# Four-person table-top pizza oven

**Who it is for**
- Families and groups of friends who want to bake at the table, each topping and baking a small pizza of their own.
- It is an electric oven that looks like a small domed brick oven.

**What it must do**
- Bake four pizzas at once, each up to 100 mm across and 150 g.
- Let each diner put in, watch and take out a pizza from their own side, with the hand outside the oven.
- Be ready within 20 minutes of switching on. A pizza is done within 15 minutes, browned on top.
- Whatever is left in the oven stays there when let go.
- Parts that touch food come out for washing without tools.

**Limits**
- Stored on a shelf space 380 mm wide, 380 mm deep and 280 mm high, with the cord and whatever the diners hold put aside.
- At most 5.5 kg complete.
- 230 V from an earthed socket that takes a CEE 7/7 plug, at most 1000 W, so that it can share an extension lead.
- Must not mark a varnished wooden table.
- 0.1 litre spilled over the baking surface must not reach the wiring.

**Safety**
- IEC 60335-1 and IEC 60335-2-9.
- One failed control must not leave the heat on.
- A 100 N pull on the cord must not reach the terminals.

**Business**
- 50,000 a year.
- Works cost at most 35 euros, for a shop price of about 100 euros.
- The maker builds kitchen appliances in metal and plastics. It has no kiln, and assembly is by hand.

The designer's answer:

**What four diners ask of one oven**

The food is light: four pizzas weigh 0.6 kg, or 5.9 N. The harder cases are a pizza carried at arm's length, a hot hood lifted by one hand, a spill over live parts, a tugged cord and a thermostat that sticks.

**Four pizzas inside 380 mm**

Four 100 mm pizzas in a row need 400 mm before any wall, so a row fails the shelf limit. Set two by two they fit a 241 mm circle, and each faces its own side. I choose a round oven with four openings 90 degrees apart.

The baking plate is 300 mm across. Pizza centres lie 92 to 98 mm from the middle, where neighbouring 105 mm carriers are at least 25 mm apart (92 x 1.414 - 105). The base's rim is 343 mm across.

**A hand that stays outside**

A drawer on rails would guide each pizza, but it puts four sets of guides in the heat and the crumbs. A loose paddle costs less and pulls right out. Its blade is perforated stainless, 105 mm across and 1.5 mm thick; the plate heats it and its holes let steam out.

A 3.5 mm stainless wire leaves the blade level, then rises at 36 degrees to a phenolic grip. With the blade 92 mm out and the rod straight, the grip begins 50 mm outside the rim. Carrying a pizza, the wire bends most where it enters the grip: 2.4 N x 131 mm / 4.2 mm³ = 75 MPa, well under the yield of 304.

An empty paddle must not fall out. The blade weighs 94 g, the rod 12 g centred 105 mm out, and the grip 15.5 g centred 170 mm out, so the balance point is 32 mm from the blade's middle. That is at least 14 mm inside the edge of the plate's flat.

**A brick dome without a kiln**

Fired clay would insulate well and take up steam, and at 7 mm thick it would still meet the mass limit. But we have no kiln and would have to buy in the largest piece. Pressed steel is light, but a simple draw cannot form mortar joints on a nearly upright wall. Die-cast aluminium A380 gives bricks, arch borders and crown in one shot, which also serves the cost aim.

The wall is 4 mm and the dome weighs about 1.5 kg (129,000 mm² x 4.3 mm, borders included, x 2.7 g/cm³). The arches are 136 mm wide at the foot and 76 mm high. They open downward, so the core that forms the inside forms them too. At blade height they leave nearly 15 mm on each side.

Aluminium conducts heat freely, so a bright 0.5 mm stainless liner hangs inside with 5 to 18 mm of air behind it over most of its area. It throws heat back at the food. A phenolic knob and collar are clamped to the crown by one M5 screw, with a fibre washer against the hot metal.

The dome stands by its weight inside a raised rim. Two dimples beside its rear leg keep it from turning.

**Heat from below and above**

A single element under the plate would leave toppings pale. I use two bought 400 W ring elements, 800 W in all, or 3.5 A. The lower ring lies 5 mm under the plate. The upper ring clears the plate by 58 mm.

Hanging the upper ring in the dome would put mains wiring in a part that people lift off. Instead it stands on two legs at the back, and the plate has a notch for them. The plate is 2 mm aluminium because it must spread heat from a 170 mm ring over 300 mm. Warming its 0.42 kg by 190 K takes 72 kJ, three minutes of the lower element before losses.

**Holding the heat, and a stuck thermostat**

An electronic control would let diners set a temperature, but the cost aim favours one fixed bimetal thermostat. A strip spring presses it against the plate with about 2 N, half the plate's weight. It switches the lower element at 220 °C; the upper one grills all the time.

A one-shot thermal fuse rated 250 °C lies flat under the reflector and feeds both elements. I estimate its disc at 230 °C in the heaviest baking and 285 °C with the thermostat stuck. Both figures need testing.

**Spills above, wiring below**

A stainless reflector separates food from wiring. Its trough is 4 mm deep and holds 0.12 litre. Heater seats, clip seats, rivets and the earth stud stand above the trough floor, and the heater brackets lie on graphite gaskets. The 20 mm bay beneath is closed by a vented pan on 20 mm feet.

Cord entry, switch and lamp pass through the shell under the dome's legs, away from the arches.

**Making it 50,000 times a year**

- Pan, reflector, plate and liner are blanked and drawn, so they have sloping walls or shallow skirts and rounded corners. Most holes are pierced after drawing.
- The shell is a plain strip, pierced flat, rolled and seam-welded, then powder-coated.
- Struts, brackets, clips and springs come from progressive dies. Drawn collars give thin sheet enough thread for M4.
- Knob, collar and grips are pressed in phenolic, which does not soften near the heat. Feet and cord clamps are injection-moulded in glass-filled nylon.
- Elements, thermostat, fuse, switch, lamp, terminal block, cord set and fasteners are bought. One M4 x 8 screw serves pan, clips and brackets.

**Order of assembly**

The struts are welded into the shell before coating. Controls, cord and clamp go into the shell; thermostat, fuse and elements go onto the reflector. The reflector is set on the shell, and four screws hold it and the lower ring's clips to the struts. The base is turned over and wired in the open, then closed by the pan, which carries no wiring. Plate, dome and paddles follow.

**Against the brief**

- Four pizzas, each from its own side: met. Each diner has an arch and a paddle.
- Ready in 20 minutes, baked in 15, browned on top: to be tested.
- Stays when let go: missed. A paddle pushed home stays, with 14 mm in hand; left further out than that, an empty one tips. Even at home, about 0.1 N down on the end of the grip tips an empty paddle, because it has no rail. Each arch needs guides on the baking plate, tested with a knock on the grip, and a broader blade, as a 100 mm pizza leaves them only (105 - 100) / 2 = 2.5 mm of rim to hold. They let the round blade go once its middle nears the plate's edge, and from there the hand must carry it; they stand in the heat and the crumbs after all, but come out with the plate for washing. Guides alone are not enough: the thermostat's spring carries 2 N of the loose plate's 4 N, so with no other paddle in, about (4 - 2) N x 150 mm / 140 mm = 2 N on the end of the grip lifts plate and guides together. A catch that holds the plate down and opens without tools has to be worked out with them.
- Washing without tools: met. The plate lifts and draws forward, and the paddles are loose.
- Shelf space: met, at 345 mm over the switch, of 380 mm, and 254 mm high, of 280 mm.
- Mass: met as drawn, at about 4.7 kg of 5.5 kg; the parts still to be drawn must stay within the 0.8 kg left.
- Supply: met, 800 W of at most 1000 W, through a CEE 7/7 plug.
- Table: to be tested. The pan's lowest ring is 18 mm above the table, and I estimate the pan at up to 95 °C.
- Spill: the trough's volume is met, sealing is to be tested. The four clip screws have no seals and could weep if they stood on the trough's floor, so each has a raised seat of 45 x 35 x 4 mm. With their sloping sides the four take 0.02 of the 0.14 litre that the trough would hold without them, and the 0.12 litre left is above the 0.1 needed.
- IEC standards and the 100 N cord pull: to be tested.
- Failed control: missed for the switch; if it sticks closed, the oven heats until it is unplugged. A run-back timer in series with it must end the heat, at the cost of a bought part and a housing on the cord, as the reflector leaves little depth behind the shell. The timer's longest run has to be worked out, and a housing that holds the cord on both sides against a 100 N pull. For the thermostat, to be tested: the fuse is only 30 K above the thermostat, and about 20 K above its own estimated heat in heavy use.
- Cost: not costed. Parts, tools and hand assembly must be priced against the 35 euros before release, with timer, guides and catch included. The one-piece dome, fixed thermostat, loose paddles and shared screws serve it.

Other trade-offs remain. The dome reaches an estimated 95 °C, too hot to touch, and takes up no steam. It needs a hot-surface mark, as table ovens have, which isn't in the model yet: printed 12 mm high in heat-proof ink on the smooth foot of each leg, and its heat must be measured against IEC 60335-2-9; insulation inside would not cool the arches' edges, where hot air leaves. The upper ring has no stay; a 10 N knock gives an estimated 75 MPa in its legs. That must be tried on a hot ring, and a stay added if they bend. There is no second heat shield, so the mains parts sit on a shell that I expect at 80 to 95 °C. Fingers reach for the switch there, and a shield would not stop the heat that comes through rim and struts, so switch and lamp must join the timer on the cord; the shell needs the dome's mark too, under each arch.

Still to be drawn into the model that follows, and all holding up its release:
- paddle guides, broader blades and a catch for the plate
- timer, switch and lamp on the cord
- hot-surface marks on dome and shell

design.py (build123d, millimetres) builds the pieces and their assembly, and ends with product, the parts list, where each made piece names the folder of its shop programs. Its other words: bodies: what moves as one, the first standing still; joins: how the copies of a body hold; joints: a tree, each at 0 in the pose drawn; lifts_off: kept on by its weight, or free to be pulled out; loose: taken away before the rest moves; flexible: thin and springy; cables: drawn only; order: each copy with the way it comes from, and how far; show: about six seconds of the product at work; comes_out: pulls right out; prop: only held or worked on; carries: the load of its use; yearly: how many are made in a year; spec: the ratings, loads, sizes and flows of such a product. Part 1 of 2:

FILE: design.py
"""Four-person table pizza oven, 230 V, 800 W: a brick dome over a heated plate, and four paddles."""
from math import cos, radians, sin, sqrt, tan

from build123d import *


# Base
foot_h, foot_d, foot_r, foot_turn, foot_wall = 20, 21, 150, 38, 2
pad_d, pad_h, pad_proud = 12, 3, 1
pan_r, pan_t, lip_h = 171, 0.8, 4.5
vent_w, vent_from, vent_to, vent_count = 4, 26, 46, 16
rib_r, rib_h = 59, 2  # stiffening ring in the pan
shell_r, shell_t, seam_turn = 168.5, 0.6, 95
rim_r, rim_z, ledge_z, reflector_t = 171.5, 69.5, 67, 0.6
bay_h, step_z, terrace_h, boss_z, boss_hole = 20, 60, 4, 66, 17.5
seat_l, seat_w, seat_r, seat_slope, seat_bend = 78, 46, 13, 40, 2  # raised seats for the heaters
clip_seat_l, clip_seat_w, clip_seat_x = 45, 35, 5  # and for the lower heater's clips
dimple_r, dimple_h, dimple_ring, dimple_turn = 5.5, 1.5, 159.5, 22  # one each side of the dome's rear leg
strut_count, strut_turn, strut_r, riser_r, strut_w, strut_t, strut_bend = 4, 45, 150, 119, 16, 1.2, 1.2
strut_collar, pilot_d, pilot_x = 1.3, 4, -15
plate_r, plate_t, plate_z = 150, 2, 72
notch_w, notch_y, notch_r = 36, 102, 6  # clears the upper heater's legs
pan_z = foot_h + pan_t
under_z = pan_z + bay_h
floor_z = under_z + reflector_t
terrace_z = floor_z + terrace_h
strut_h = bay_h + terrace_h  # the struts reach up into the clips' seats
shell_h = rim_z - reflector_t - pan_z
rivet_clear, m3_clear, m4_clear, m5_clear, foot_screw_clear = 3.2, 3.4, 4.5, 5.5, 3.8

# Radius, height and corner radius along the upper face of each pressing
pan_line = [(0, pan_z), (rib_r - 6, pan_z, 3), (rib_r - 2, pan_z - rib_h, 2), (rib_r + 2, pan_z - rib_h, 2),
            (rib_r + 6, pan_z, 3), (pan_r - pan_t, pan_z, 1.6), (pan_r - pan_t, foot_h + lip_h)]
# The reflector's floor is a trough that holds 0.12 l of spills below the terrace and the raised seats
reflector_line = [(0, boss_z), (22, boss_z, 6), (52, terrace_z, 8), (70, terrace_z, 4), (76, floor_z, 4), (135, floor_z, 4),
                  (142, step_z, 3), (plate_r + 2, step_z, 1.5), (plate_r + 3.5, ledge_z, 2),
                  (164.5, ledge_z, 1), (166, rim_z, 1.6), (shell_r + 1.4, rim_z, 1.6), (shell_r + 1.9, 64, 1), (rim_r, 64)]
liner_t, liner_line = 0.5, [(0, 0), (17, 0, 4), (38, -14, 20), (96, -26, 70), (133, -55, 4), (133, -60)]
plate_line = [(0, plate_z), (plate_r, plate_z, 6), (plate_r, step_z)]

# Dome: radius and height of each mortar line
courses = [(161, 0), (159, 20), (156, 42), (151, 64), (142.5, 85.5), (130.5, 103), (115, 118), (98, 129), (79, 137), (55, 144)]
dome_r, dome_h, dome_wall, dome_draft = courses[0][0], courses[-1][1], 4, 1.5
bricks, joint_w, bed_depth, perpend_depth = 28, 2, 1.3, 0.8
arch, border = (136, 76, 32), (162, 96, 36)  # width, height, shoulder radius
arch_lean, arch_crown_r, arch_count, arch_turn = 8, 150, 4, 45
border_r, border_z, border_lean, plinth_h = 160.5, 16, 6.5, 19
collar_d, collar_h, collar_wall, boss_d = 100, 6, 2.5, 16
knob_d, knob_h, head_h, stem_d = 59, 36, 9, 37
insert_d, insert_h, washer_d, washer_t, fibre_t = 8, 16, 25, 1.5, 1
crown_z = ledge_z + dome_h
collar_z = crown_z + fibre_t  # a fibre washer keeps the phenolic off the hot crown

# Paddles
blade_d, blade_t, paddle_travel = 105, 1.5, 135  # the blade outweighs the handle, so that an empty paddle lies flat
steam_d, steam_rings = 7, [(0, 1), (17, 6), (34, 12)]
rod_d, rod_start, rod_flat, rod_knee, rod_bend, rod_rise, rod_length = 3.5, 38, 10, 56, 7, 36, 140
grip_at, grip_length, grip_d, neck_ball_d, end_ball_d = 100, 74, 12, 14.5, 18
paddle_poses = [(92, -1), (92, 19), (98, -4), (98, 2)]  # they lie loose: distance from the middle, and skew

# Heating and wiring
tube_d, ring_r, tube_bend, leg_x, leg_y, leg_below, bead_l = 6.5, 85, 11, 12, 110, 4, 5
upper_h, lower_h = 87, 15  # ring centres above the brackets' undersides
bracket_l, bracket_w, bracket_r, bracket_t, bracket_y, gasket_t = 64, 32, 6, 2, -5, 1
bracket_taps, bracket_collar, bracket_bore = [(-24, 4), (24, 4), (0, -14)], 1.5, tube_d + 0.1
clip_t, clip_bend, clip_w, clip_toe, clip_heel, clip_h, clip_slot = 1, 1, 29, 7, 8, 22.5, 7
clip_r, ring_growth, clip_slot_z = 101, 2, gasket_t + lower_h
fuse_flange_t, fuse_tab_turn = 0.5, 45  # the thermal fuse has the thermostat's body; its tabs are turned away from the vents and the trough
curl_x, curl_angle, lead_clip_t, lead_clip_w, lead_clip_toe = 11, 270, 0.5, 10, 5
sleeve_d, sleeve_bore, sleeve_l = 7, 5, 14
thermostat_d, thermostat_cap, thermostat_body, thermostat_tab_z, thermostat_hole_x, thermostat_t = 16, 9, 10, -8, 12, 0.6
spring_w, spring_t, spring_bend, spring_hole, spring_rivet_y = 22, 0.5, 2, thermostat_d + 0.5, 5
spring_end, spring_knee, spring_heel, spring_root = -20, 18, 47, 67
spring_free = 4  # degrees that it is bent further than it sits: it presses with 2 N, half the plate's weight
spring_rise = plate_z - plate_t - thermostat_cap + spring_t - (terrace_z - reflector_t)
spring_stop, spring_leg_bend = 2, 3  # its leg ends this far above the pan, so that a finger cannot push the cap out of its hole
spring_leg = plate_z - plate_t - thermostat_cap + spring_t - pan_z - spring_stop
terrace_r = 61  # where the rivets and the earth stud stand
cord_d, cord_turn, cord_z = 6.5, 84, 42
clamp_l, clamp_w, clamp_h, clamp_screw_y = 30, 10, 4.4, 9
groove_r, groove_depth, tooth_h, tooth_x = 4, 2.9, 0.4, 2.5
nut_trap, nut_trap_h = 5.7, 1.6
block_l, block_w, block_h, block_seat, pole_d, pole_l, pole_y, pole_z = 18, 26, 12, 7, 4.5, 14, 8.5, 7
switch_d, switch_key, lamp_d, grommet_d, panel_z = 20.2, 2.2, 10.2, 10, 37  # standard round panel cut-outs
tab_w, tab_t, tab_l = 6.3, 0.8, 8  # IEC 61210 quick-connect tabs
toothed_t, m4_nut_h = 0.5, 3.2

ON_FLOOR = (Align.CENTER, Align.CENTER, Align.MIN)
HANGING = (Align.CENTER, Align.CENTER, Align.MAX)
FLIP = Rot(180, 0, 0)


def polar(r, angle):
    return Vector(r * cos(radians(angle)), r * sin(radians(angle)))


def on_shell(angle, z):
    """A place on the shell's outer face, with Z pointing outward."""
    return Rot(0, 0, angle) * Pos(shell_r, 0, z) * Rot(0, 90, 0)


def wall_x(width):
    """How far from the middle a flat of this width lies, when it bears on the shell's inner face."""
    return sqrt((shell_r - shell_t) ** 2 - (width / 2) ** 2)


def in_shell(angle, z, width):
    """The place of such a flat, with X along the wall and Z pointing inward."""
    return Rot(0, 0, angle) * Pos(wall_x(width), 0, z) * Rot(0, -90, 0) * Rot(0, 0, 90)


def under_terrace(angle, turn):
    return Rot(0, 0, angle) * Pos(terrace_r, 0, terrace_z - reflector_t) * FLIP * Rot(0, 0, turn)


# Places of the feet, and of the parts inside
feet = [Pos(polar(foot_r, foot_turn + 90 * k)) for k in range(4)]
strut_turns = [Rot(0, 0, strut_turn + 360 / strut_count * k) for k in range(strut_count)]
struts = [turn * Pos(strut_r, 0, pan_z) for turn in strut_turns]
clips = [turn * Pos(clip_r, 0, terrace_z) for turn in strut_turns]
heaters = [Pos(0, 0, terrace_z + gasket_t) * Rot(0, 0, turn) for turn in (0, 90)]
brackets = [at * Pos(0, leg_y) for at in heaters]
bracket_screws = [at * Pos(x, y, -gasket_t - reflector_t) * FLIP for at in brackets for x, y in bracket_taps]
pan_screws = [at * Pos(0, 0, -pan_t) * FLIP for at in struts]
spring_at = Pos(0, 0, terrace_z - reflector_t) * Rot(0, 0, -90)
thermostat_at = spring_at * Pos(0, 0, spring_rise - spring_t - thermostat_t)
spring_rivets = [(terrace_r, y) for y in (-spring_rivet_y, spring_rivet_y)]
thermostat_rivets = [(x, 0) for x in (-thermostat_hole_x, thermostat_hole_x)]
fuse_cap_at = under_terrace(90, 90) * FLIP * Pos(0, 0, -fuse_flange_t)
fuse_at = fuse_cap_at * Rot(0, 0, -fuse_tab_turn)
in_curl = Pos(curl_x, 0, lead_clip_t + sleeve_d / 2)
# Cord and controls are on the cool wall and pass through it under the dome's legs, where nothing drips
switch_turn, lamp_turn, clamp_turn, block_turn, lead_clip_turn, lead_clip_z = 173, 164, 106, 121, 148, 52
switch_at, lamp_at, grommet_at = on_shell(switch_turn, panel_z), on_shell(lamp_turn, panel_z), on_shell(cord_turn, cord_z)
clamp_at, block_at = in_shell(clamp_turn, cord_z, clamp_w), in_shell(block_turn, cord_z, block_l)
wiring_screws = [(clamp_turn, cord_z - clamp_screw_y), (clamp_turn, cord_z + clamp_screw_y), (block_turn, cord_z)]
wiring_nuts = [clamp_at * Pos(0, y, 2 * clamp_h - nut_trap_h) for y in (clamp_screw_y, -clamp_screw_y)] + [block_at * Pos(0, 0, block_seat)]
lead_clips = [under_terrace(170, -90), in_shell(lead_clip_turn, lead_clip_z, 0.7 * lead_clip_w) * Rot(0, 0, 90)]  # its rivet draws it to the wall
terrace_rivets = [*(spring_at * Pos(p) for p in spring_rivets), *(fuse_cap_at * Pos(p) for p in thermostat_rivets), lead_clips[0]]
# Earth studs, on a strut and on the reflector: a first nut fixes each, a second clamps its terminals
earths = [(struts[1] * Pos(riser_r - strut_r, 0, bay_h / 2) * Rot(0, 90, 0) * Rot(0, 0, 90), strut_t, 2), (under_terrace(130, 90), reflector_t, 1)]
earth_terminals = [at * Pos(0, 0, toothed_t + m4_nut_h + k * tab_t) * Rot(0, 0, 180 * k) for at, _, count in earths for k in range(count)]
earth_locks = [at * Pos(0, 0, h) for at, _, count in earths for h in (0, toothed_t + m4_nut_h + count * tab_t)]
plug_at = Pos(-75, 250, 18.5) * Rot(0, -90, 0)
arch_turns = [arch_turn + 360 / arch_count * k for k in range(arch_count)]
paddles = [Rot(0, 0, turn) * Pos(r, 0, plate_z) * Rot(0, 0, skew) for turn, (r, skew) in zip(arch_turns, paddle_poses)]
rod_slope = Pos(rod_knee, 0, blade_t + rod_d / 2) * Rot(0, -rod_rise, 0)
grip_on_rod = rod_slope * Pos(grip_at, 0)


def plan(places):
    return [(at.position.X, at.position.Y) for at in places]


reflector_holes = {boss_z: {boss_hole: [(0, 0)]},
                   terrace_z: {tube_d + 1.5: plan(at * Pos(x, 0) for at in brackets for x in (-leg_x, leg_x)),
                               m4_clear: plan([*bracket_screws, *clips, earths[1][0]]), rivet_clear: plan(terrace_rivets)}}
pan_holes = {m4_clear: plan(struts), foot_screw_clear: plan(feet)}
shell_holes = [(switch_turn, panel_z, switch_d), (lamp_turn, panel_z, lamp_d), (cord_turn, cord_z, grommet_d),
               *((turn, z, m3_clear) for turn, z in wiring_screws), (lead_clip_turn, lead_clip_z, rivet_clear)]


def turned(*corners):
    """A solid about Z; each corner is (r, z) or (r, z, corner radius)."""
    with BuildPart() as part:
        with BuildSketch(Plane.XZ):
            with BuildLine():
                FilletPolyline([c[:2] for c in corners], radius=[c[2] if c[2:] else 0 for c in corners], close=True)
            make_face()
        revolve(axis=Axis.Z)
    return part.part


def pressed(line, thickness):
    """A round pressing of even thickness under the given upper face."""
    with BuildPart() as part:
        with BuildSketch(Plane.XZ):
            with BuildLine():
                FilletPolyline([c[:2] for c in line], radius=[c[2] for c in line[1:-1]])
                offset(amount=thickness, side=Side.RIGHT)
            make_face()
        revolve(axis=Axis.Z)
    return part.part


def make_bottom_pan():
    with BuildPart() as pan:
        add(pressed(pan_line, pan_t))
        with BuildSketch():
            for d, places in pan_holes.items():
                with Locations(places):
                    Circle(d / 2)
            with PolarLocations((vent_from + vent_to) / 2, vent_count):
                SlotCenterToCenter(vent_to - vent_from, vent_w)
        extrude(amount=pan_z, mode=Mode.SUBTRACT)
    return pan.part


def make_shell():
    with BuildPart() as shell:
        with BuildSketch(Plane.XY.offset(pan_z)):
            Circle(shell_r)
            Circle(shell_r - shell_t, mode=Mode.SUBTRACT)
        extrude(amount=shell_h)
        for turn, z, d in shell_holes:
            with Locations(on_shell(turn, z)):
                Cylinder(d / 2, 6, mode=Mode.SUBTRACT)
        with Locations(switch_at * Pos(0, switch_d / 2)):  # keyway, so that the switch cannot turn
            Box(switch_key, switch_key, 6, mode=Mode.SUBTRACT)
    return shell.part


def make_strut():  # welded in the shell, it takes a screw from the reflector and one from the pan
    wall, riser, tap_x = wall_x(strut_w) - strut_r, riser_r - strut_r - strut_t, clip_r - strut_r
    with BuildPart() as strut:
        with BuildSketch(Plane.XZ):
            with BuildLine():
                FilletPolyline((tap_x - strut_w / 2, strut_h - strut_t), (riser, strut_h - strut_t), (riser, 0), (wall, 0), (wall, bay_h),
                               radius=[strut_bend, strut_bend + strut_t, strut_bend + strut_t])
                offset(amount=strut_t, side=Side.LEFT)
            make_face()
        extrude(amount=strut_w / 2, both=True)
        with Locations(Pos(0, 0, 0), Pos(tap_x, 0, strut_h) * FLIP):  # tapped collars
            Cylinder((4 + strut_t) / 2, strut_t + strut_collar, align=ON_FLOOR)
            Hole(2)
        with Locations((pilot_x, 0)):
            Hole(pilot_d / 2)
        with Locations(Pos(riser, 0, bay_h / 2) * Rot(0, 90, 0)):
            Hole(m4_clear / 2, 2 * strut_t)
    return strut.part


def reflector_pressing(line):
    """The round pressing, with a raised seat for each heater and clip, and the dimples that set the dome's arches clear of the heater's legs."""
    with BuildPart() as sheet:
        add(pressed(line, reflector_t))
        for under, mode in ((0, Mode.ADD), (reflector_t, Mode.SUBTRACT)):
            inset = under * tan(radians(seat_slope / 2))
            with BuildSketch(Plane.XY.offset(floor_z - under)):
                with Locations([at * Pos(0, bracket_y, -at.position.Z) for at in brackets]):
                    RectangleRounded(seat_l - 2 * inset, seat_w - 2 * inset, seat_r - inset)
                with Locations([at * Pos(clip_seat_x, 0, -at.position.Z) for at in clips]):
                    RectangleRounded(clip_seat_l - 2 * inset, clip_seat_w - 2 * inset, seat_r - inset)
            extrude(amount=terrace_h, taper=90 - seat_slope, mode=mode)
            root, *_, top = sheet.edges(Select.LAST).group_by(Axis.Z)
            fillet(root, seat_bend + under)
            fillet(top, seat_bend + reflector_t - under)
        with BuildPart() as dimples:
            with Locations([Pos(0, 0, ledge_z + dimple_h - dimple_r) * Pos(polar(dimple_ring, 90 + s * dimple_turn)) for s in (-1, 1)]) as centres:
                Sphere(dimple_r)
            split(bisect_by=Plane.XY.offset(ledge_z))
        with centres:
            Sphere(dimple_r - reflector_t, mode=Mode.SUBTRACT)
    return sheet.part


def make_reflector():
    with BuildPart() as reflector:
        add(reflector_pressing(reflector_line))
        with BuildSketch():
            for level in reflector_holes.values():
                for d, places in level.items():
                    with Locations(places):
                        Circle(d / 2)
        extrude(amount=boss_z, mode=Mode.SUBTRACT)
    return reflector.part


def make_baking_plate():
    with BuildPart() as plate:
        add(pressed(plate_line, plate_t))
        with BuildSketch(), Locations((0, notch_y)):
            RectangleRounded(notch_w, plate_r, notch_r, align=(Align.CENTER, Align.MIN))
        extrude(amount=plate_z, mode=Mode.SUBTRACT)
    return plate.part


def make_foot():
    r, top, floor = foot_d / 2, foot_h - pad_proud, pad_h - pad_proud + foot_wall
    with BuildPart() as foot:
        add(turned((0, floor - foot_wall), (pad_d / 2 + 0.5, floor - foot_wall, 0.5), (pad_d / 2 + 0.6, 0), (r - 1, 0, 2.5), (r, top), (0, top)))
        # Cored round a boss for the tapping screw
        add(turned((3.6, top), (3.9, floor, 0.6), (r - 0.8 - foot_wall, floor, 0.6), (r - foot_wall, top)), mode=Mode.SUBTRACT)
        add(turned((0, top), (0, floor), (1.35, floor, 0.6), (1.5, top)), mode=Mode.SUBTRACT)
    return foot.part


def dome_section(lines):
    """Half the section under a stack of spherical courses."""
    with BuildSketch() as section:
        with BuildLine():
            for (r0, z0), (r1, z1) in zip(lines, lines[1:]):
                centre = (r1**2 + z1**2 - r0**2 - z0**2) / (2 * (z1 - z0))
                RadiusArc((r0, z0), (r1, z1), -sqrt(r0**2 + (z0 - centre) ** 2))
            Polyline(lines[-1], (0, lines[-1][1]), (0, 0), lines[0])
        make_face()
    return section.sketch


def archways(width, height, shoulder):
    """The four arch shapes, each drawn out through the dome's wall."""
    with BuildPart() as way:
        with BuildSketch(Plane.YZ.offset(dome_r / 2 + 10)) as outline:
            Trapezoid(width, height + 10, 90 - arch_lean, align=(Align.CENTER, Align.MIN))
            with Locations((0, height - arch_crown_r)):
                Circle(arch_crown_r, mode=Mode.INTERSECT)
            fillet(outline.vertices().filter_by_position(Axis.Y, height / 2, height - 1), shoulder)
        extrude(amount=dome_r / 2)
    return [Rot(0, 0, turn) * way.part for turn in arch_turns]


def dome_borders():
    """The smooth raised band that runs over the arches and along the foot of each leg."""
    with BuildPart() as band:
        with BuildSketch(Plane.XZ):
            with BuildLine():
                arc = CenterArc((0, border_z), border_r, border_lean, 45)
                toe = (arc @ 0).X + (arc @ 0).Y * tan(radians(border_lean))
                Polyline(arc @ 1, (0, (arc @ 1).Y), (0, 0), (toe, 0), arc @ 0)
            make_face()
        revolve(axis=Axis.Z)
        with BuildPart(mode=Mode.INTERSECT):
            add(archways(*border))
            Cylinder(dome_r + 5, plinth_h, align=ON_FLOOR)
        skin = [e for face in band.faces() if face.geom_type in (GeomType.CONE, GeomType.SPHERE) for e in face.edges()]
        fillet([e for e in skin if skin.count(e) == 1 and e.center().Z > 1 and (e.geom_type != GeomType.LINE)], 2)
    return band.part


def dome_outside():
    lines = [Vector(line) for line in courses]
    with BuildPart() as outside:
        with BuildSketch(Plane.XZ.rotated((0, 0, arch_turn + 3))):
            add(dome_section(courses))
            for below, line in zip(lines[1:], lines[2:]):  # bed joints: their upper sides run out along the draft
                up = (line - below).normalized()
                out = Vector(up.Y, -up.X)
                root = line - out * bed_depth
                top = root + up * joint_w / 2 + polar(15, 90 + dome_draft)
                Polygon(root + (out - up * 0.6) * 3, top + out * 3, top, root + up * joint_w / 2, root, align=None, mode=Mode.SUBTRACT)
        revolve(axis=Axis.Z)
        perpends = []
        for k, (below, line) in enumerate(zip(lines[1:], lines[2:])):
            way = Vector(line.X - below.X, 0, line.Y - below.Y)
            with BuildPart(mode=Mode.PRIVATE) as perpend:
                with BuildSketch(Plane((below.X, 0, below.Y), x_dir=(0, 1, 0), z_dir=way).offset(-2 * (k == 0))):
                    Polygon((0, perpend_depth), (-joint_w, -1.2), (joint_w, -1.2), align=None)
                extrude(amount=way.length + 2 * (k == 0) + joint_w / 4)
            perpends += [at * perpend.part for at in PolarLocations(0, bricks, 180 / bricks * (k + 1))]
        add(perpends, mode=Mode.SUBTRACT)
        add(dome_borders())
    return outside.part


def dome_inside():
    with BuildPart() as inside:
        with BuildSketch(Plane.XZ):
            add(dome_section([(r * (1 - dome_wall / dome_r), z * (1 - dome_wall / dome_h)) for r, z in courses]))
        revolve(axis=Axis.Z)
        add(archways(*arch))
    return inside.part


def make_dome():
    with BuildPart() as dome:
        add(dome_outside())
        add(dome_inside(), mode=Mode.SUBTRACT)
        with Locations((0, 0, dome_h)):
            Hole(m5_clear / 2, dome_wall)
    return dome.part


def make_dome_liner():
    with BuildPart() as liner:
        add(pressed(liner_line, liner_t))
        Hole(m5_clear / 2)
    return liner.part


def make_collar():
    r, stem = collar_d / 2, stem_d / 2
    with BuildPart() as collar:
        add(turned((m5_clear / 2 + 0.1, 0), (r, 0), (r - 0.2, 2.6, 1.8), (stem + 9, collar_h, 80), (m5_clear / 2, collar_h)))
        under = collar_h - collar_wall  # hollowed between rim and hub
        add(turned((boss_d / 2, 0), (boss_d / 2 + 0.2, under, 1), (stem + 9, under, 70), (r - 3.3, 0.7, 0.5), (r - 3, 0)), mode=Mode.SUBTRACT)
    return collar.part


def make_knob():
    r, stem, neck = knob_d / 2, stem_d / 2, knob_h - head_h
    with BuildPart() as knob:
        add(turned((0, 0), (stem - 0.3, 0), (stem + 0.2, neck, 1.5), (r, neck, head_h / 2), (r, knob_h, head_h / 2), (0, knob_h)))
        # Cored stem, with a boss round the insert
        add(turned((boss_d / 2, 0), (boss_d / 2 + 0.6, neck + 3, 1.5), (stem - 4.6, neck + 3, 1.5), (stem - 4, 0)), mode=Mode.SUBTRACT)
        Cylinder(insert_d / 2, insert_h, align=ON_FLOOR, mode=Mode.SUBTRACT)
    return knob.part


def make_blade():  # its steam holes lie under the pizza
    with BuildPart() as blade:
        with BuildSketch():
            Circle(blade_d / 2)
            for r, count in steam_rings:
                with PolarLocations(r, count, 180 / count):
                    Circle(steam_d / 2, mode=Mode.SUBTRACT)
        extrude(amount=blade_t)
    return blade.part


def rod_end(flush):
    """The wire's end hammered flat, from X = 0 to where it is round again."""
    with BuildPart() as end:
        with BuildSketch(Plane.YZ), Locations((0, -0.3 * rod_d * flush)):
            RectangleRounded(1.96 * rod_d, 0.4 * rod_d, 0.05)
        extrude(amount=rod_flat)
        add(end.faces().sort_by(Axis.X)[-1])
        with BuildSketch(Plane.YZ.offset(rod_flat + 1.2 * rod_d)):
            RectangleRounded(rod_d, rod_d, rod_d / 2 - 0.05)
        loft()
    return end.part

def make_rod():
    start, tail = Pos(rod_start, 0, blade_t + rod_d / 2), rod_slope * Pos(rod_length, 0) * Rot(0, 0, 180)
    ends = [(at * Pos(rod_flat + 1.2 * rod_d, 0)).position for at in (start, tail)]
    with BuildPart() as rod:
        with BuildLine():
            FilletPolyline(ends[0], rod_slope.position, ends[1], radius=rod_bend)
        with BuildSketch(Plane.YZ.offset(ends[0].X)), Locations((0, ends[0].Z)):
            Circle(rod_d / 2)
        sweep()
        add(start * rod_end(flush=True))
        add(tail * rod_end(flush=False))  # keys the grip
    return rod.part


def make_grip():
    with BuildPart() as grip:
        Cylinder(grip_d / 2, grip_length, rotation=(0, 90, 0), align=ON_FLOOR)
        Sphere(neck_ball_d / 2, rotation=(0, 90, 0))
        with Locations((grip_length, 0)):
            Sphere(end_ball_d / 2, rotation=(0, 90, 0))
        add(grip_on_rod.inverse() * make_rod(), mode=Mode.SUBTRACT)
    return grip.part


def make_heater_bracket():
    with BuildPart() as bracket:
        with BuildSketch(), Locations((0, bracket_y)):
            RectangleRounded(bracket_l, bracket_w, bracket_r)
        extrude(amount=bracket_t)
        for d, places in ((4, bracket_taps), (bracket_bore, [(-leg_x, 0), (leg_x, 0)])):  # tapped collars, and sockets for the legs
            with Locations(places):
                Cylinder((d + bracket_t) / 2, bracket_t + bracket_collar, align=ON_FLOOR)
                Hole(d / 2)
    return bracket.part


def make_thermostat_spring():  # holds the thermostat's cap against the baking plate; its leg is a stop
    with BuildPart() as spring:
        with BuildSketch(Plane.XZ):
            with BuildLine():
                FilletPolyline((spring_end, spring_rise - spring_leg), (spring_end, spring_rise), (spring_knee, spring_rise), (spring_heel, 0), (spring_root, 0),
                               radius=[spring_leg_bend + spring_t, spring_bend + spring_t, spring_bend])
                offset(amount=spring_t, side=Side.RIGHT)
            make_face()
        extrude(amount=spring_w / 2, both=True)
        Hole(spring_hole / 2)
        with Locations(spring_rivets + thermostat_rivets):
            Hole(rivet_clear / 2)
    return spring.part

def make_heater_clip():
    wall = clip_heel + clip_bend + clip_t
    with BuildPart() as clip:
        with BuildSketch(Plane.YZ.offset(clip_toe)):
            with BuildLine():
                FilletPolyline((-clip_toe, 0), (wall, 0), (wall, clip_h), radius=clip_bend + clip_t)
                offset(amount=clip_t, side=Side.LEFT)
            make_face()
        extrude(amount=clip_w, dir=(-1, 0, 0))
        with BuildSketch(Plane.XZ):  # open toward the middle, with room for the ring to grow when hot
            SlotCenterPoint((-clip_w, clip_slot_z), (ring_r + ring_growth - clip_r, clip_slot_z), clip_slot)
        extrude(amount=-wall, mode=Mode.SUBTRACT)
        Hole(m4_clear / 2)
    return clip.part


def make_lead_clip():
    with BuildPart() as clip:
        with BuildSketch(Plane.XZ):
            with BuildLine():
                Line((-lead_clip_toe, 0), (curl_x, 0))
                JernArc((curl_x, 0), (1, 0), sleeve_d / 2 + lead_clip_t, curl_angle)
                offset(amount=lead_clip_t, side=Side.LEFT)
            make_face()
        extrude(amount=lead_clip_w / 2, both=True)
        Hole(rivet_clear / 2)
    return clip.part


def clamp_block():
    with BuildPart() as block:
        with BuildSketch(Plane.XY.offset(clamp_h)):
            RectangleRounded(clamp_w, clamp_l, 2)
        extrude(amount=-clamp_h, taper=3)
        with BuildSketch(Plane.XY.offset(nut_trap_h)), GridLocations(0, 2 * clamp_screw_y, 1, 2):
            RegularPolygon(nut_trap / 2, 6, major_radius=False)
        extrude(amount=-nut_trap_h, taper=-1, mode=Mode.SUBTRACT)
    return block.part


def make_cord_clamp():  # one of two like halves
    with BuildPart() as clamp:
        add(clamp_block())
        teeth = [(groove_r - tooth_h * (abs(dx) < 1), x + dx) for x in (-tooth_x, tooth_x) for dx in (-1.2, -0.4, 0.4, 1.2)]
        with Locations(Pos(0, 0, clamp_h - groove_depth + groove_r) * Rot(0, 90, 0)):  # the groove, with two ribs that bite the sheath
            add(turned((0, -clamp_w), (groove_r, -clamp_w), *teeth, (groove_r, clamp_w), (0, clamp_w)), mode=Mode.SUBTRACT)
        with Locations((0, -clamp_screw_y), (0, clamp_screw_y)):
            Cone(m3_clear / 2, m3_clear / 2 + 0.08, clamp_h, align=ON_FLOOR, mode=Mode.SUBTRACT)
    return clamp.part


# Bought parts
def make_heater(height):  # sheathed ring element with ceramic end beads and tabs
    neck = Vector(leg_x + tube_bend, sqrt((ring_r + tube_bend) ** 2 - (leg_x + tube_bend) ** 2))
    join = neck.normalized() * ring_r
    with BuildPart() as heater:
        with BuildLine():
            for s in (1, -1):
                FilletPolyline((s * leg_x, leg_y, -leg_below), (s * leg_x, leg_y, height), (s * leg_x, neck.Y, height), radius=tube_bend)
                TangentArc((s * leg_x, neck.Y, height), (s * join.X, join.Y, height), tangent=(0, -1, 0))
            ThreePointArc((join.X, join.Y, height), (0, -ring_r, height), (-join.X, join.Y, height))
        with BuildSketch(Plane.XY.offset(-leg_below)), Locations((leg_x, leg_y)):
            Circle(tube_d / 2)
        sweep()
        with Locations((-leg_x, leg_y, -leg_below), (leg_x, leg_y, -leg_below)):
            Cylinder(tube_d / 2 - 0.05, bead_l, align=HANGING)
            Box(tab_t, tab_w, bead_l + tab_l, align=HANGING)
    return heater.part


def make_gasket():  # as the bracket's three screws squeeze it
    with BuildPart() as gasket:
        with BuildSketch():
            with Locations((0, bracket_y)):
                RectangleRounded(bracket_l, bracket_w, bracket_r)
            with Locations(bracket_taps):
                Circle(m4_clear / 2, mode=Mode.SUBTRACT)
            with GridLocations(2 * leg_x, 0, 2, 1):
                Circle(bracket_bore / 2, mode=Mode.SUBTRACT)
        extrude(amount=-gasket_t)
    return gasket.part


def make_thermostat():  # its ceramic body and tabs
    with BuildPart() as thermostat:
        Cylinder(thermostat_d / 2, thermostat_body, align=HANGING)
        with Locations((0, 0, thermostat_tab_z)):
            Box(tab_w, thermostat_d + 2 * tab_l, tab_t)
    return thermostat.part


def make_thermostat_cap():  # its raised sensing cap and flange
    top = thermostat_t + thermostat_cap
    with BuildPart() as cap:
        with BuildSketch():
            SlotCenterToCenter(2 * thermostat_hole_x, 8)
            with Locations(thermostat_rivets):
                Circle(rivet_clear / 2, mode=Mode.SUBTRACT)
        extrude(amount=thermostat_t)
        add(turned((0, 0), (thermostat_d / 2, 0), (thermostat_d / 2, top, 1), (0, top)))
    return cap.part


def make_thermal_fuse_cap():  # its sensing face is flush with its flange and lies flat on the reflector
    with BuildPart() as cap:
        with BuildSketch():
            SlotCenterToCenter(2 * thermostat_hole_x, 8)
            Circle(thermostat_d / 2)
            with Locations(thermostat_rivets):
                Circle(rivet_clear / 2, mode=Mode.SUBTRACT)
        extrude(amount=fuse_flange_t)
    return cap.part


def make_lead_sleeve():  # keeps the leads off the clip's edges
    with BuildPart() as sleeve:
        Cylinder(sleeve_d / 2, sleeve_l, rotation=(90, 0, 0))
        Cylinder(sleeve_bore / 2, sleeve_l, rotation=(90, 0, 0), mode=Mode.SUBTRACT)
    return sleeve.part


def panel_body(d, depth, bezel_d):
    """A snap-in body for a round cut-out, with two tabs behind."""
    r, back = d / 2 - 0.2, -shell_t - 0.5
    with BuildPart() as body:
        add(turned((0, -depth), (r, -depth), (r, back - 4), (r + 0.7, back), (r, back), (r, 0), (bezel_d / 2, 0), (bezel_d / 2, 2, 1), (0, 2)))
        with Locations((-d / 4, 0, -depth), (d / 4, 0, -depth)):
            Box(tab_t, tab_w, tab_l, align=HANGING)
    return body.part


def make_switch():
    with BuildPart() as switch:
        add(panel_body(switch_d, 16, 23))
        with Locations((0, switch_d / 2 - 0.2)):
            Box(switch_key - 0.4, switch_key, 1, align=HANGING)
        Sphere(8.1, mode=Mode.SUBTRACT)
    return switch.part


def make_switch_rocker():
    with BuildPart() as rocker:
        Sphere(8)
        split(bisect_by=Plane.XY.rotated((0, 12, 0)).offset(4), keep=Keep.BOTTOM)
    return rocker.part


def make_neon_lamp():
    with BuildPart() as lamp:
        add(panel_body(lamp_d, 16, 13))
        add(turned((0, 2), (4.5, 2), (4.5, 5, 2.5), (0, 5)))
    return lamp.part


def make_grommet():
    r, bore, back = grommet_d / 2, cord_d / 2, -shell_t - 0.2
    return turned((bore, 2), (r + 2, 2, 1), (r + 2, 0), (r, 0), (r, back), (r + 2, back), (r + 2, back - 2, 1), (bore, back - 2))


def make_terminal_block():
    with BuildPart() as block:
        Box(block_l, block_w, block_h, align=ON_FLOOR)
        Hole(m3_clear / 2)
        with BuildSketch(Plane.XY.offset(block_seat)):
            RegularPolygon(nut_trap / 2, 6, major_radius=False)
        extrude(amount=block_h, mode=Mode.SUBTRACT)
        with Locations((0, -pole_y, pole_z), (0, pole_y, pole_z)):
            Cylinder(pole_d / 2, pole_l, rotation=(0, 90, 0), mode=Mode.SUBTRACT)
            Cylinder(1.5, block_l, rotation=(0, 90, 0), mode=Mode.SUBTRACT)
        with Locations((0, 0, block_h)), GridLocations(pole_l / 2, 2 * pole_y, 2, 2):
            Hole(1.8, block_h - pole_z)
    return block.part


def make_terminal_pole():  # brass sleeve inside the block
    with BuildPart() as pole:
        Cylinder(pole_d / 2, pole_l, rotation=(0, 90, 0))
        Cylinder(1.2, pole_l, rotation=(0, 90, 0), mode=Mode.SUBTRACT)
    return pole.part


def make_plug():  # CEE 7/7: pins 4.8 across, 19 apart
    with BuildPart() as plug:
        add(turned((0, 0), (18.5, 0, 1), (18.5, -19, 3), (8, -36, 8), (5, -55), (0, -55)))
        with GridLocations(0, 19, 1, 2):
            add(turned((0, 0), (2.4, 0), (2.4, 19, 2), (0, 19)))
        with Locations((10, 0)):  # earth: a socket for a pin, and a contact at each side
            Hole(2.7, 15)
        with GridLocations(37, 0, 2, 1):
            Box(5, 5, 15, align=HANGING, mode=Mode.SUBTRACT)
    return plug.part


def make_screw(d, length, head_d, head_h):  # pan head with cross recess
    with BuildPart() as screw:
        add(turned((0, -length), (d / 2, -length), (d / 2, 0), (head_d / 2, 0), (head_d / 2, head_h, 0.6 * head_h), (0, head_h)))
        with BuildSketch(Plane.XY.offset(head_h)), PolarLocations(0, 2, angular_range=180):
            Rectangle(d, d / 4)
        extrude(amount=-0.6 * head_h, mode=Mode.SUBTRACT)
    return screw.part


def make_rivet(grip):  # as set
    r, head_r, height = 1.5, 2.625, 1.8
    with BuildPart() as rivet:
        with BuildSketch(Plane.XZ):
            with BuildLine():
                TangentArc((0, height), (head_r, 0), tangent=(1, 0))
                Polyline((head_r, 0), (r, 0), (r, -grip), (head_r, -grip))
                TangentArc((0, -grip - height), (head_r, -grip), tangent=(1, 0))
                Line((0, height), (0, -grip - height))
            make_face()
        revolve(axis=Axis.Z)
    return rivet.part


def make_nut(d, flats, height):
    with BuildPart() as nut:
        with BuildSketch():
            RegularPolygon(flats / 2, 6, major_radius=False)
            Circle(d / 2, mode=Mode.SUBTRACT)
        extrude(amount=height)
    return nut.part


def make_washer(bore, d, thickness):
    return turned((bore / 2, 0), (d / 2, 0), (d / 2, thickness), (bore / 2, thickness))


def make_ring_terminal():
    with BuildPart() as terminal:
        add(make_washer(4.3, 8, tab_t))
        with Locations((3, 0)):
            Box(10, 3, tab_t, align=(Align.MIN, Align.CENTER, Align.MIN))
    return terminal.part


def make_knob_insert():  # drawn without its knurl
    return turned((2.5, 0), (insert_d / 2, 0), (insert_d / 2, insert_h), (0, insert_h), (0, insert_h - 1.5), (2.5, insert_h - 1.5))


def make_pad():
    return turned((0, 0), (pad_d / 2, 0), (pad_d / 2 - 1, -pad_h), (0, -pad_h))


# What the oven bakes
def make_pizza():
    with BuildPart() as pizza:
        add(turned((0, 0), (49, 0, 3), (49, 9, 4), (41, 9, 3), (39, 4), (0, 4)))
        with Locations((rod_start - 1, 0)):  # the dough lies over the rod's flat
            Box(20, 8, 2.5, align=(Align.MIN, Align.CENTER, Align.MIN), mode=Mode.SUBTRACT)
    return pizza.part


def make_topping():
    return turned((0, 4), (39, 4), (39, 6.5, 2), (0, 7))


if __name__ == "__main__":
    blade, rod, grip, foot, pad = make_blade(), make_rod(), make_grip(), make_foot(), make_pad()
    bracket, clip, clamp, terminal = make_heater_bracket(), make_heater_clip(), make_cord_clamp(), make_ring_terminal()
    m4_screw, m3_screw, rivet = make_screw(4, 8, 8, 3.1), make_screw(3, 12, 5.6, 2.4), make_rivet(reflector_t + spring_t)
    m3_nut, m4_nut, stud = make_nut(3, 5.5, 2.4), make_nut(4, 7, m4_nut_h), make_screw(4, 12, 8, 3.1)
    strut, gasket, lead_clip = make_strut(), make_gasket(), make_lead_clip()
    foot_screw, toothed, pizza, topping = make_screw(3.5, 13, 6.6, 2.9), make_washer(4.3, 8, toothed_t), make_pizza(), make_topping()
    in_crown = Pos(0, 0, crown_z - dome_wall) * FLIP
    under_liner = in_crown * Pos(0, 0, fibre_t + liner_t)
    assembly = Compound(children=[
        Pos(0, 0, 0) * make_bottom_pan(),  # Bottom pan-1
        Pos(0, 0, 0) * make_shell(),  # Shell-1
        Pos(0, 0, 0) * make_reflector(),  # Reflector-1
        Pos(0, 0, 0) * make_baking_plate(),  # Baking plate-1
        *[at * Pos(0, 0, pad_proud) * foot for at in feet],  # Foot
        *[at * Pos(0, 0, pad_h) * pad for at in feet],  # Pad
        *[at * Pos(0, 0, pan_z) * foot_screw for at in feet],  # Foot screw
        *[at * strut for at in struts],  # Strut
        *[at * Pos(0, 0, toothed_t) * m4_screw for at in pan_screws],  # Pan screw
        *[at * clip for at in clips],  # Heater clip
        *[at * Pos(0, 0, clip_t) * m4_screw for at in clips],  # Clip screw
        heaters[0] * make_heater(upper_h),  # Upper heater-1
        heaters[1] * make_heater(lower_h),  # Lower heater-1
        *[at * bracket for at in brackets],  # Heater bracket
        *[at * gasket for at in brackets],  # Heater gasket
        *[at * Pos(0, 0, toothed_t) * m4_screw for at in bracket_screws],  # Bracket screw
        spring_at * make_thermostat_spring(),  # Thermostat spring-1
        thermostat_at * make_thermostat(),  # Thermostat-1
        thermostat_at * make_thermostat_cap(),  # Thermostat cap-1
        fuse_at * make_thermostat(),  # Thermal fuse-1
        fuse_cap_at * make_thermal_fuse_cap(),  # Thermal fuse cap-1
        *[at * lead_clip for at in lead_clips],  # Lead clip
        *[at * in_curl * make_lead_sleeve() for at in lead_clips],  # Lead sleeve
        *[thermostat_at * Pos(x, y, thermostat_t + spring_t) * rivet for x, y in thermostat_rivets],  # Rivet
        *[Pos(x, y, terrace_z) * rivet for x, y in plan(terrace_rivets)],  # Rivet
        on_shell(lead_clip_turn, lead_clip_z) * rivet,  # Rivet-8
        clamp_at * clamp,  # Cord clamp-1
        clamp_at * Pos(0, 0, 2 * clamp_h) * FLIP * clamp,  # Cord clamp-2
        block_at * make_terminal_block(),  # Terminal block-1
        *[block_at * Pos(0, y, pole_z) * make_terminal_pole() for y in (-pole_y, pole_y)],  # Terminal pole
        *[on_shell(turn, z) * m3_screw for turn, z in wiring_screws],  # Wiring screw
        *[at * m3_nut for at in wiring_nuts],  # Wiring nut
        *[at * Pos(0, 0, -t) * FLIP * stud for at, t, _ in earths],  # Earth stud
        *[at * toothed for at in earth_locks + bracket_screws + pan_screws],  # Toothed washer
        *[at * terminal for at in earth_terminals],  # Earth terminal
        *[at * Pos(0, 0, toothed_t) * m4_nut for at in earth_locks],  # Earth nut
        switch_at * make_switch(),  # Switch-1
        switch_at * make_switch_rocker(),  # Switch rocker-1
        lamp_at * make_neon_lamp(),  # Neon lamp-1
        grommet_at * make_grommet(),  # Grommet-1
        plug_at * make_plug(),  # Plug-1
        Pos(0, 0, ledge_z) * make_dome(),  # Dome-1
        Pos(0, 0, collar_z) * make_collar(),  # Collar-1
        Pos(0, 0, collar_z + collar_h) * make_knob(),  # Knob-1
        Pos(0, 0, collar_z + collar_h) * make_knob_insert(),  # Knob insert-1
        *[at * make_washer(5.3, washer_d, fibre_t) for at in (in_crown, Pos(0, 0, crown_z))],  # Fibre washer
        Pos(0, 0, crown_z - dome_wall - fibre_t) * make_dome_liner(),  # Dome liner-1
        under_liner * make_washer(5.3, washer_d, washer_t),  # Broad washer-1
        under_liner * Pos(0, 0, washer_t) * make_washer(5.3, 10, 0.5),  # Spring washer-1
        under_liner * Pos(0, 0, washer_t + 0.5) * make_screw(5, 25, 9.5, 3.7),  # Knob screw-1
        *[at * blade for at in paddles],  # Blade
        *[at * rod for at in paddles],  # Rod
        *[at * grip_on_rod * grip for at in paddles],  # Grip
        *[at * Pos(0, 0, blade_t) * pizza for at in paddles[2:]],  # Pizza
        *[at * Pos(0, 0, blade_t) * topping for at in paddles[2:]],  # Topping
    ])


def copies(name, *numbers):
    return [f"{name}-{n}" for n in numbers]


def put(names, way, travel=30):
    """An assembly step; way is a direction, or a place whose Z gives it."""
    return {"put": names, "from": way.z_axis.direction if isinstance(way, Location) else way, "travel": travel}


def earth_steps(n, *terminals):
    at = earths[n - 1][0]
    stack = [f"Toothed washer-{2 * n - 1}", f"Earth nut-{2 * n - 1}", *copies("Earth terminal", *terminals), f"Toothed washer-{2 * n}", f"Earth nut-{2 * n}"]
    return [put(copies("Earth stud", n), at * FLIP, 14), *(put([name], at, 14) for name in stack)]


def spot(at, x, y, z):
    return (at * Pos(x, y, z)).position


def lead(colour, *points, d=2):
    """A wire through the given points."""
    line = [Vector(p) for p in points]
    ways = [(b - a).normalized() for a, b in zip([line[0], *line], [*line[1:], line[-1]])]
    return {"d": d, "finish": f"{colour} rubber", "through": [["base", p, way] for p, way in zip(line, ways)]}


UP, DOWN = (0, 0, 1), (0, 0, -1)
cord = [spot(plug_at, 0, 0, -55), (10, 240, 16), (21, 210, 30), *(spot(grommet_at, 0, 0, z) for z in (16, 3, -3, -8)),
        spot(on_shell(cord_turn + 7, cord_z), 0, 0, -21), *(spot(clamp_at, x, 0, clamp_h + z) for x, z in ((-16, 1.5), (-6, 0), (0, 0), (9, 0)))]
live_in, neutral_in, live_out, neutral_out = (spot(block_at, s * pole_l / 2, y, pole_z) for s in (-1, 1) for y in (-pole_y, pole_y))
to_live, to_neutral, from_live, from_neutral = (spot(block_at, s * block_l, y, pole_z) for s in (-1, 1) for y in (-pole_y, pole_y))
switch_out, switch_in = (spot(switch_at, x, 0, -16 - tab_l) for x in (switch_d / 4, -switch_d / 4))
lamp_out, lamp_in = (spot(lamp_at, x, 0, -16 - tab_l) for x in (-lamp_d / 4, lamp_d / 4))
fuse_in, fuse_out = sorted((spot(fuse_at, 0, s * (thermostat_d / 2 + tab_l), thermostat_tab_z) for s in (-1, 1)), key=lambda p: p.X)
thermostat_out, thermostat_in = (spot(thermostat_at, 0, s * (thermostat_d / 2 + tab_l), thermostat_tab_z) for s in (-1, 1))
upper_out, upper_in, lower_in, lower_out = (spot(at, x, 0, -leg_below - bead_l - tab_l) for at in brackets for x in (-leg_x, leg_x))
link_earth, cord_earth, reflector_earth = (spot(at, 13, 0, tab_t / 2) for at in earth_terminals)


def through(clip, x):
    """The way through the sleeve in a lead clip, x off its middle."""
    return [spot(clip * in_curl, x, way * (sleeve_l / 2 + 1), 0) for way in (1, 0, -1)]


product = {
    "name": "Four-person table pizza oven",
    "yearly": 50000,
    "pieces": {
        "Bottom pan": {"folder": "bottom_pan", "material": "steel DC01", "finish": "#262626 paint"},
        "Shell": {"folder": "shell", "material": "steel DC01", "finish": "#383838 paint"},
        "Strut": {"folder": "strut", "material": "steel DC01", "finish": "#383838 paint",
                  "threads": [{"male": False, "d": 4, "pitch": 0.7, "from": [x, 0, z], "to": [x, 0, z + way * (strut_t + strut_collar)]}
                              for x, z, way in ((0, 0, 1), (clip_r - strut_r, strut_h, -1))]},
        "Reflector": {"folder": "reflector", "material": "stainless steel 304", "finish": "stainless steel"},
        "Baking plate": {"folder": "baking_plate", "material": "aluminium 3003-H14", "finish": "#1c1a1a paint"},  # a PTFE coat
        "Foot": {"folder": "foot", "material": "PA6-GF30", "finish": "black plastic"},
        "Dome": {"folder": "dome", "material": "aluminium A380", "finish": "#f29560 paint", "inside": "aluminium"},
        "Dome liner": {"folder": "dome_liner", "material": "stainless steel 304", "finish": "stainless steel"},
        "Collar": {"folder": "collar", "material": "bakelite", "finish": "black plastic"},
        "Knob": {"folder": "knob", "material": "bakelite", "finish": "black plastic"},
        "Blade": {"folder": "blade", "material": "stainless steel 304", "finish": "stainless steel"},
        "Rod": {"folder": "rod", "material": "stainless steel 304", "finish": "stainless steel"},
        "Grip": {"folder": "grip", "material": "bakelite", "finish": "black plastic"},
        "Heater bracket": {"folder": "heater_bracket", "material": "stainless steel 304", "finish": "stainless steel",
                           "threads": [{"male": False, "d": 4, "pitch": 0.7, "from": [x, y, 0], "to": [x, y, bracket_t + bracket_collar]} for x, y in bracket_taps]},
        "Heater clip": {"folder": "heater_clip", "material": "stainless steel 304", "finish": "stainless steel"},
        "Lead clip": {"folder": "lead_clip", "material": "stainless steel 304", "finish": "stainless steel"},
        "Thermostat spring": {"folder": "thermostat_spring", "material": "stainless spring steel 301", "finish": "stainless steel", "flexible": True},

        "Cord clamp": {"folder": "cord_clamp", "material": "PA6-GF30 V0", "finish": "black plastic"},
        "Upper heater": {"bought": "tubular ring heating element 230 V 400 W, long legs", "material": "stainless steel 304", "finish": "blackened steel", "grams": 130},
        "Lower heater": {"bought": "tubular ring heating element 230 V 400 W, short legs", "material": "stainless steel 304", "finish": "blackened steel", "grams": 105},
        "Heater gasket": {"bought": "graphite gasket for a heating element's flange, 1.3 mm, 450 C", "material": "graphite", "finish": "grey", "grams": 2},
        "Thermostat": {"bought": "bimetal disc thermostat 220 C 250 V 10 A, raised cap", "material": "ceramic", "finish": "white", "grams": 6},
        "Thermostat cap": {"bought": "bimetal disc thermostat 220 C 250 V 10 A, raised cap", "material": "stainless steel 304", "finish": "stainless steel", "grams": 3},
        "Thermal fuse": {"bought": "one-shot disc thermal fuse 250 C 250 V 10 A, flush cap", "material": "ceramic", "finish": "white", "grams": 6},
        "Thermal fuse cap": {"bought": "one-shot disc thermal fuse 250 C 250 V 10 A, flush cap", "material": "stainless steel 304", "finish": "stainless steel", "grams": 1.5},
        "Lead sleeve": {"bought": "braided glass sleeving 5 x 7, 14 long, 450 C", "material": "glass fibre", "finish": "white", "grams": 0.3},
        "Terminal block": {"bought": "ceramic terminal block, 2 poles, 250 V 10 A", "material": "ceramic", "finish": "white", "grams": 12},
        "Terminal pole": {"bought": "ceramic terminal block, 2 poles, 250 V 10 A", "material": "brass C360", "finish": "brass"},
        "Switch": {"bought": "round rocker switch 20 mm 250 V 6 A T125", "material": "PA6", "finish": "black plastic", "grams": 4},
        "Switch rocker": {"bought": "round rocker switch 20 mm 250 V 6 A T125", "material": "PA6", "finish": "red plastic", "grams": 1},
        "Neon lamp": {"bought": "neon indicator lamp 10 mm 230 V with resistor", "material": "PC", "finish": "red plastic", "grams": 3},
        "Grommet": {"bought": "cable grommet 10 x 6.5", "material": "silicone", "finish": "black rubber", "grams": 1},
        "Plug": {"bought": "mains plug CEE 7/7 on 1.5 m cord H05SS-F 3G0.75", "material": "PVC", "finish": "black plastic", "grams": 130},
        "Earth terminal": {"bought": "ring terminal M4, nickel-plated", "material": "steel", "finish": "nickel"},
        "Toothed washer": {"bought": "toothed lock washer DIN 6797 M4", "material": "stainless spring steel 301", "finish": "stainless steel"},
        "Knob insert": {"bought": "knurled blind insert M5 x 16 for moulding in", "material": "brass C360", "finish": "brass",
                        "threads": [{"male": False, "d": 5, "pitch": 0.8, "from": [0, 0, 0], "to": [0, 0, insert_h - 1.5]}]},
        "Fibre washer": {"bought": "heat-proof fibre washer 5.3 x 25 x 1", "material": "glass fibre", "finish": "grey", "grams": 1},
        "Broad washer": {"bought": "broad washer 5.3 x 25 x 1.5", "material": "stainless steel 304", "finish": "stainless steel"},

        "Spring washer": {"bought": "DIN137 M5", "finish": "stainless steel"},
        "Knob screw": {"bought": "ISO7045 M5x25", "finish": "stainless steel"},
        **{name: {"bought": "ISO7045 M4x8", "finish": "stainless steel"} for name in ("Pan screw", "Clip screw", "Bracket screw")},
        "Earth stud": {"bought": "ISO7045 M4x12", "finish": "stainless steel"},
        "Rivet": {"bought": "RIVET 3x1.1", "finish": "stainless steel"},
        "Wiring screw": {"bought": "ISO7045 M3x12"},
        "Foot screw": {"bought": "TAPPING 3.5x13"},
        "Wiring nut": {"bought": "ISO4032 M3"},
        "Earth nut": {"bought": "ISO4032 M4", "finish": "stainless steel"},
        "Pad": {"bought": "FOOT 12x3"},
        "Pizza": {"bought": "pizza dough", "prop": True, "material": "dough", "finish": "#edc48c", "grams": 30},
        "Topping": {"bought": "tomato and cheese", "prop": True, "material": "food", "finish": "#c8482a", "grams": 15},
    },
    "bodies": {
        "base": ["Bottom pan-1"],
        "dome": [f"{name}-1" for name in ("Dome", "Dome liner", "Collar", "Knob", "Knob insert", "Fibre washer", "Broad washer", "Spring washer", "Knob screw")] + ["Fibre washer-2"],
        "rocker": ["Switch rocker-1"],
        **{f"paddle {n}": [f"Blade-{n}", f"Rod-{n}", f"Grip-{n}"] + [f"Pizza-{n - 2}", f"Topping-{n - 2}"] * (n > 2) for n in (1, 2, 3, 4)},
    },
    "joins": [
        *([f"Rod-{n}", f"Blade-{n}", "weld"] for n in (1, 2, 3, 4)),  # spot welds through the rod's flat
        *([f"Grip-{n}", f"Rod-{n}", "overmould"] for n in (1, 2, 3, 4)),
        *([f"Pad-{n}", f"Foot-{n}", "glue"] for n in (1, 2, 3, 4)),
        *([f"Pizza-{n}", f"Blade-{n + 2}", "rests"] for n in (1, 2)),
        *([f"Topping-{n}", f"Pizza-{n}", "rests"] for n in (1, 2)),
        ["Knob-1", "Knob insert-1", "overmould"],
        *([f"Strut-{n}", "Shell-1", "weld"] for n in (1, 2, 3, 4)),  # two spot welds each, before the coat
        # The elements' maker TIG-welds each socket's rim to its leg, tight all round, in a jig and before he seals the ends
        ["Upper heater-1", "Heater bracket-1", "weld"], ["Lower heater-1", "Heater bracket-2", "weld"],
        *([f"Lead sleeve-{n}", f"Lead clip-{n}", "crimp"] for n in (1, 2)),
        *([name, "Shell-1", "snap"] for name in ("Switch-1", "Neon lamp-1")),
        ["Grommet-1", "Shell-1", "snap"],  # its soft flange is squeezed through the hole
        ["Baking plate-1", "Reflector-1", "rests"],  # it is raised and drawn forward for washing
    ],
    "joints": [
        {"name": "switch", "type": "hinge", "on": "base", "moves": "rocker", "at": switch_at.position, "axis": switch_at.y_axis.direction, "range": [-24, 0]},
        {"name": "lift dome", "type": "slide", "on": "base", "moves": "dome", "at": [0, 0, ledge_z], "axis": UP, "range": [0, 110], "lifts_off": True, "comes_out": True},
        # A paddle has no guide or stop: it slides and turns freely on the plate, and only its straight way out is given
        *({"name": f"draw {n}", "type": "slide", "on": "base", "moves": f"paddle {n}", "at": at.position, "axis": polar(1, turn),
           "range": [0, paddle_travel], "loose": True} for n, (at, turn) in enumerate(zip(paddles, arch_turns), 1)),
    ],
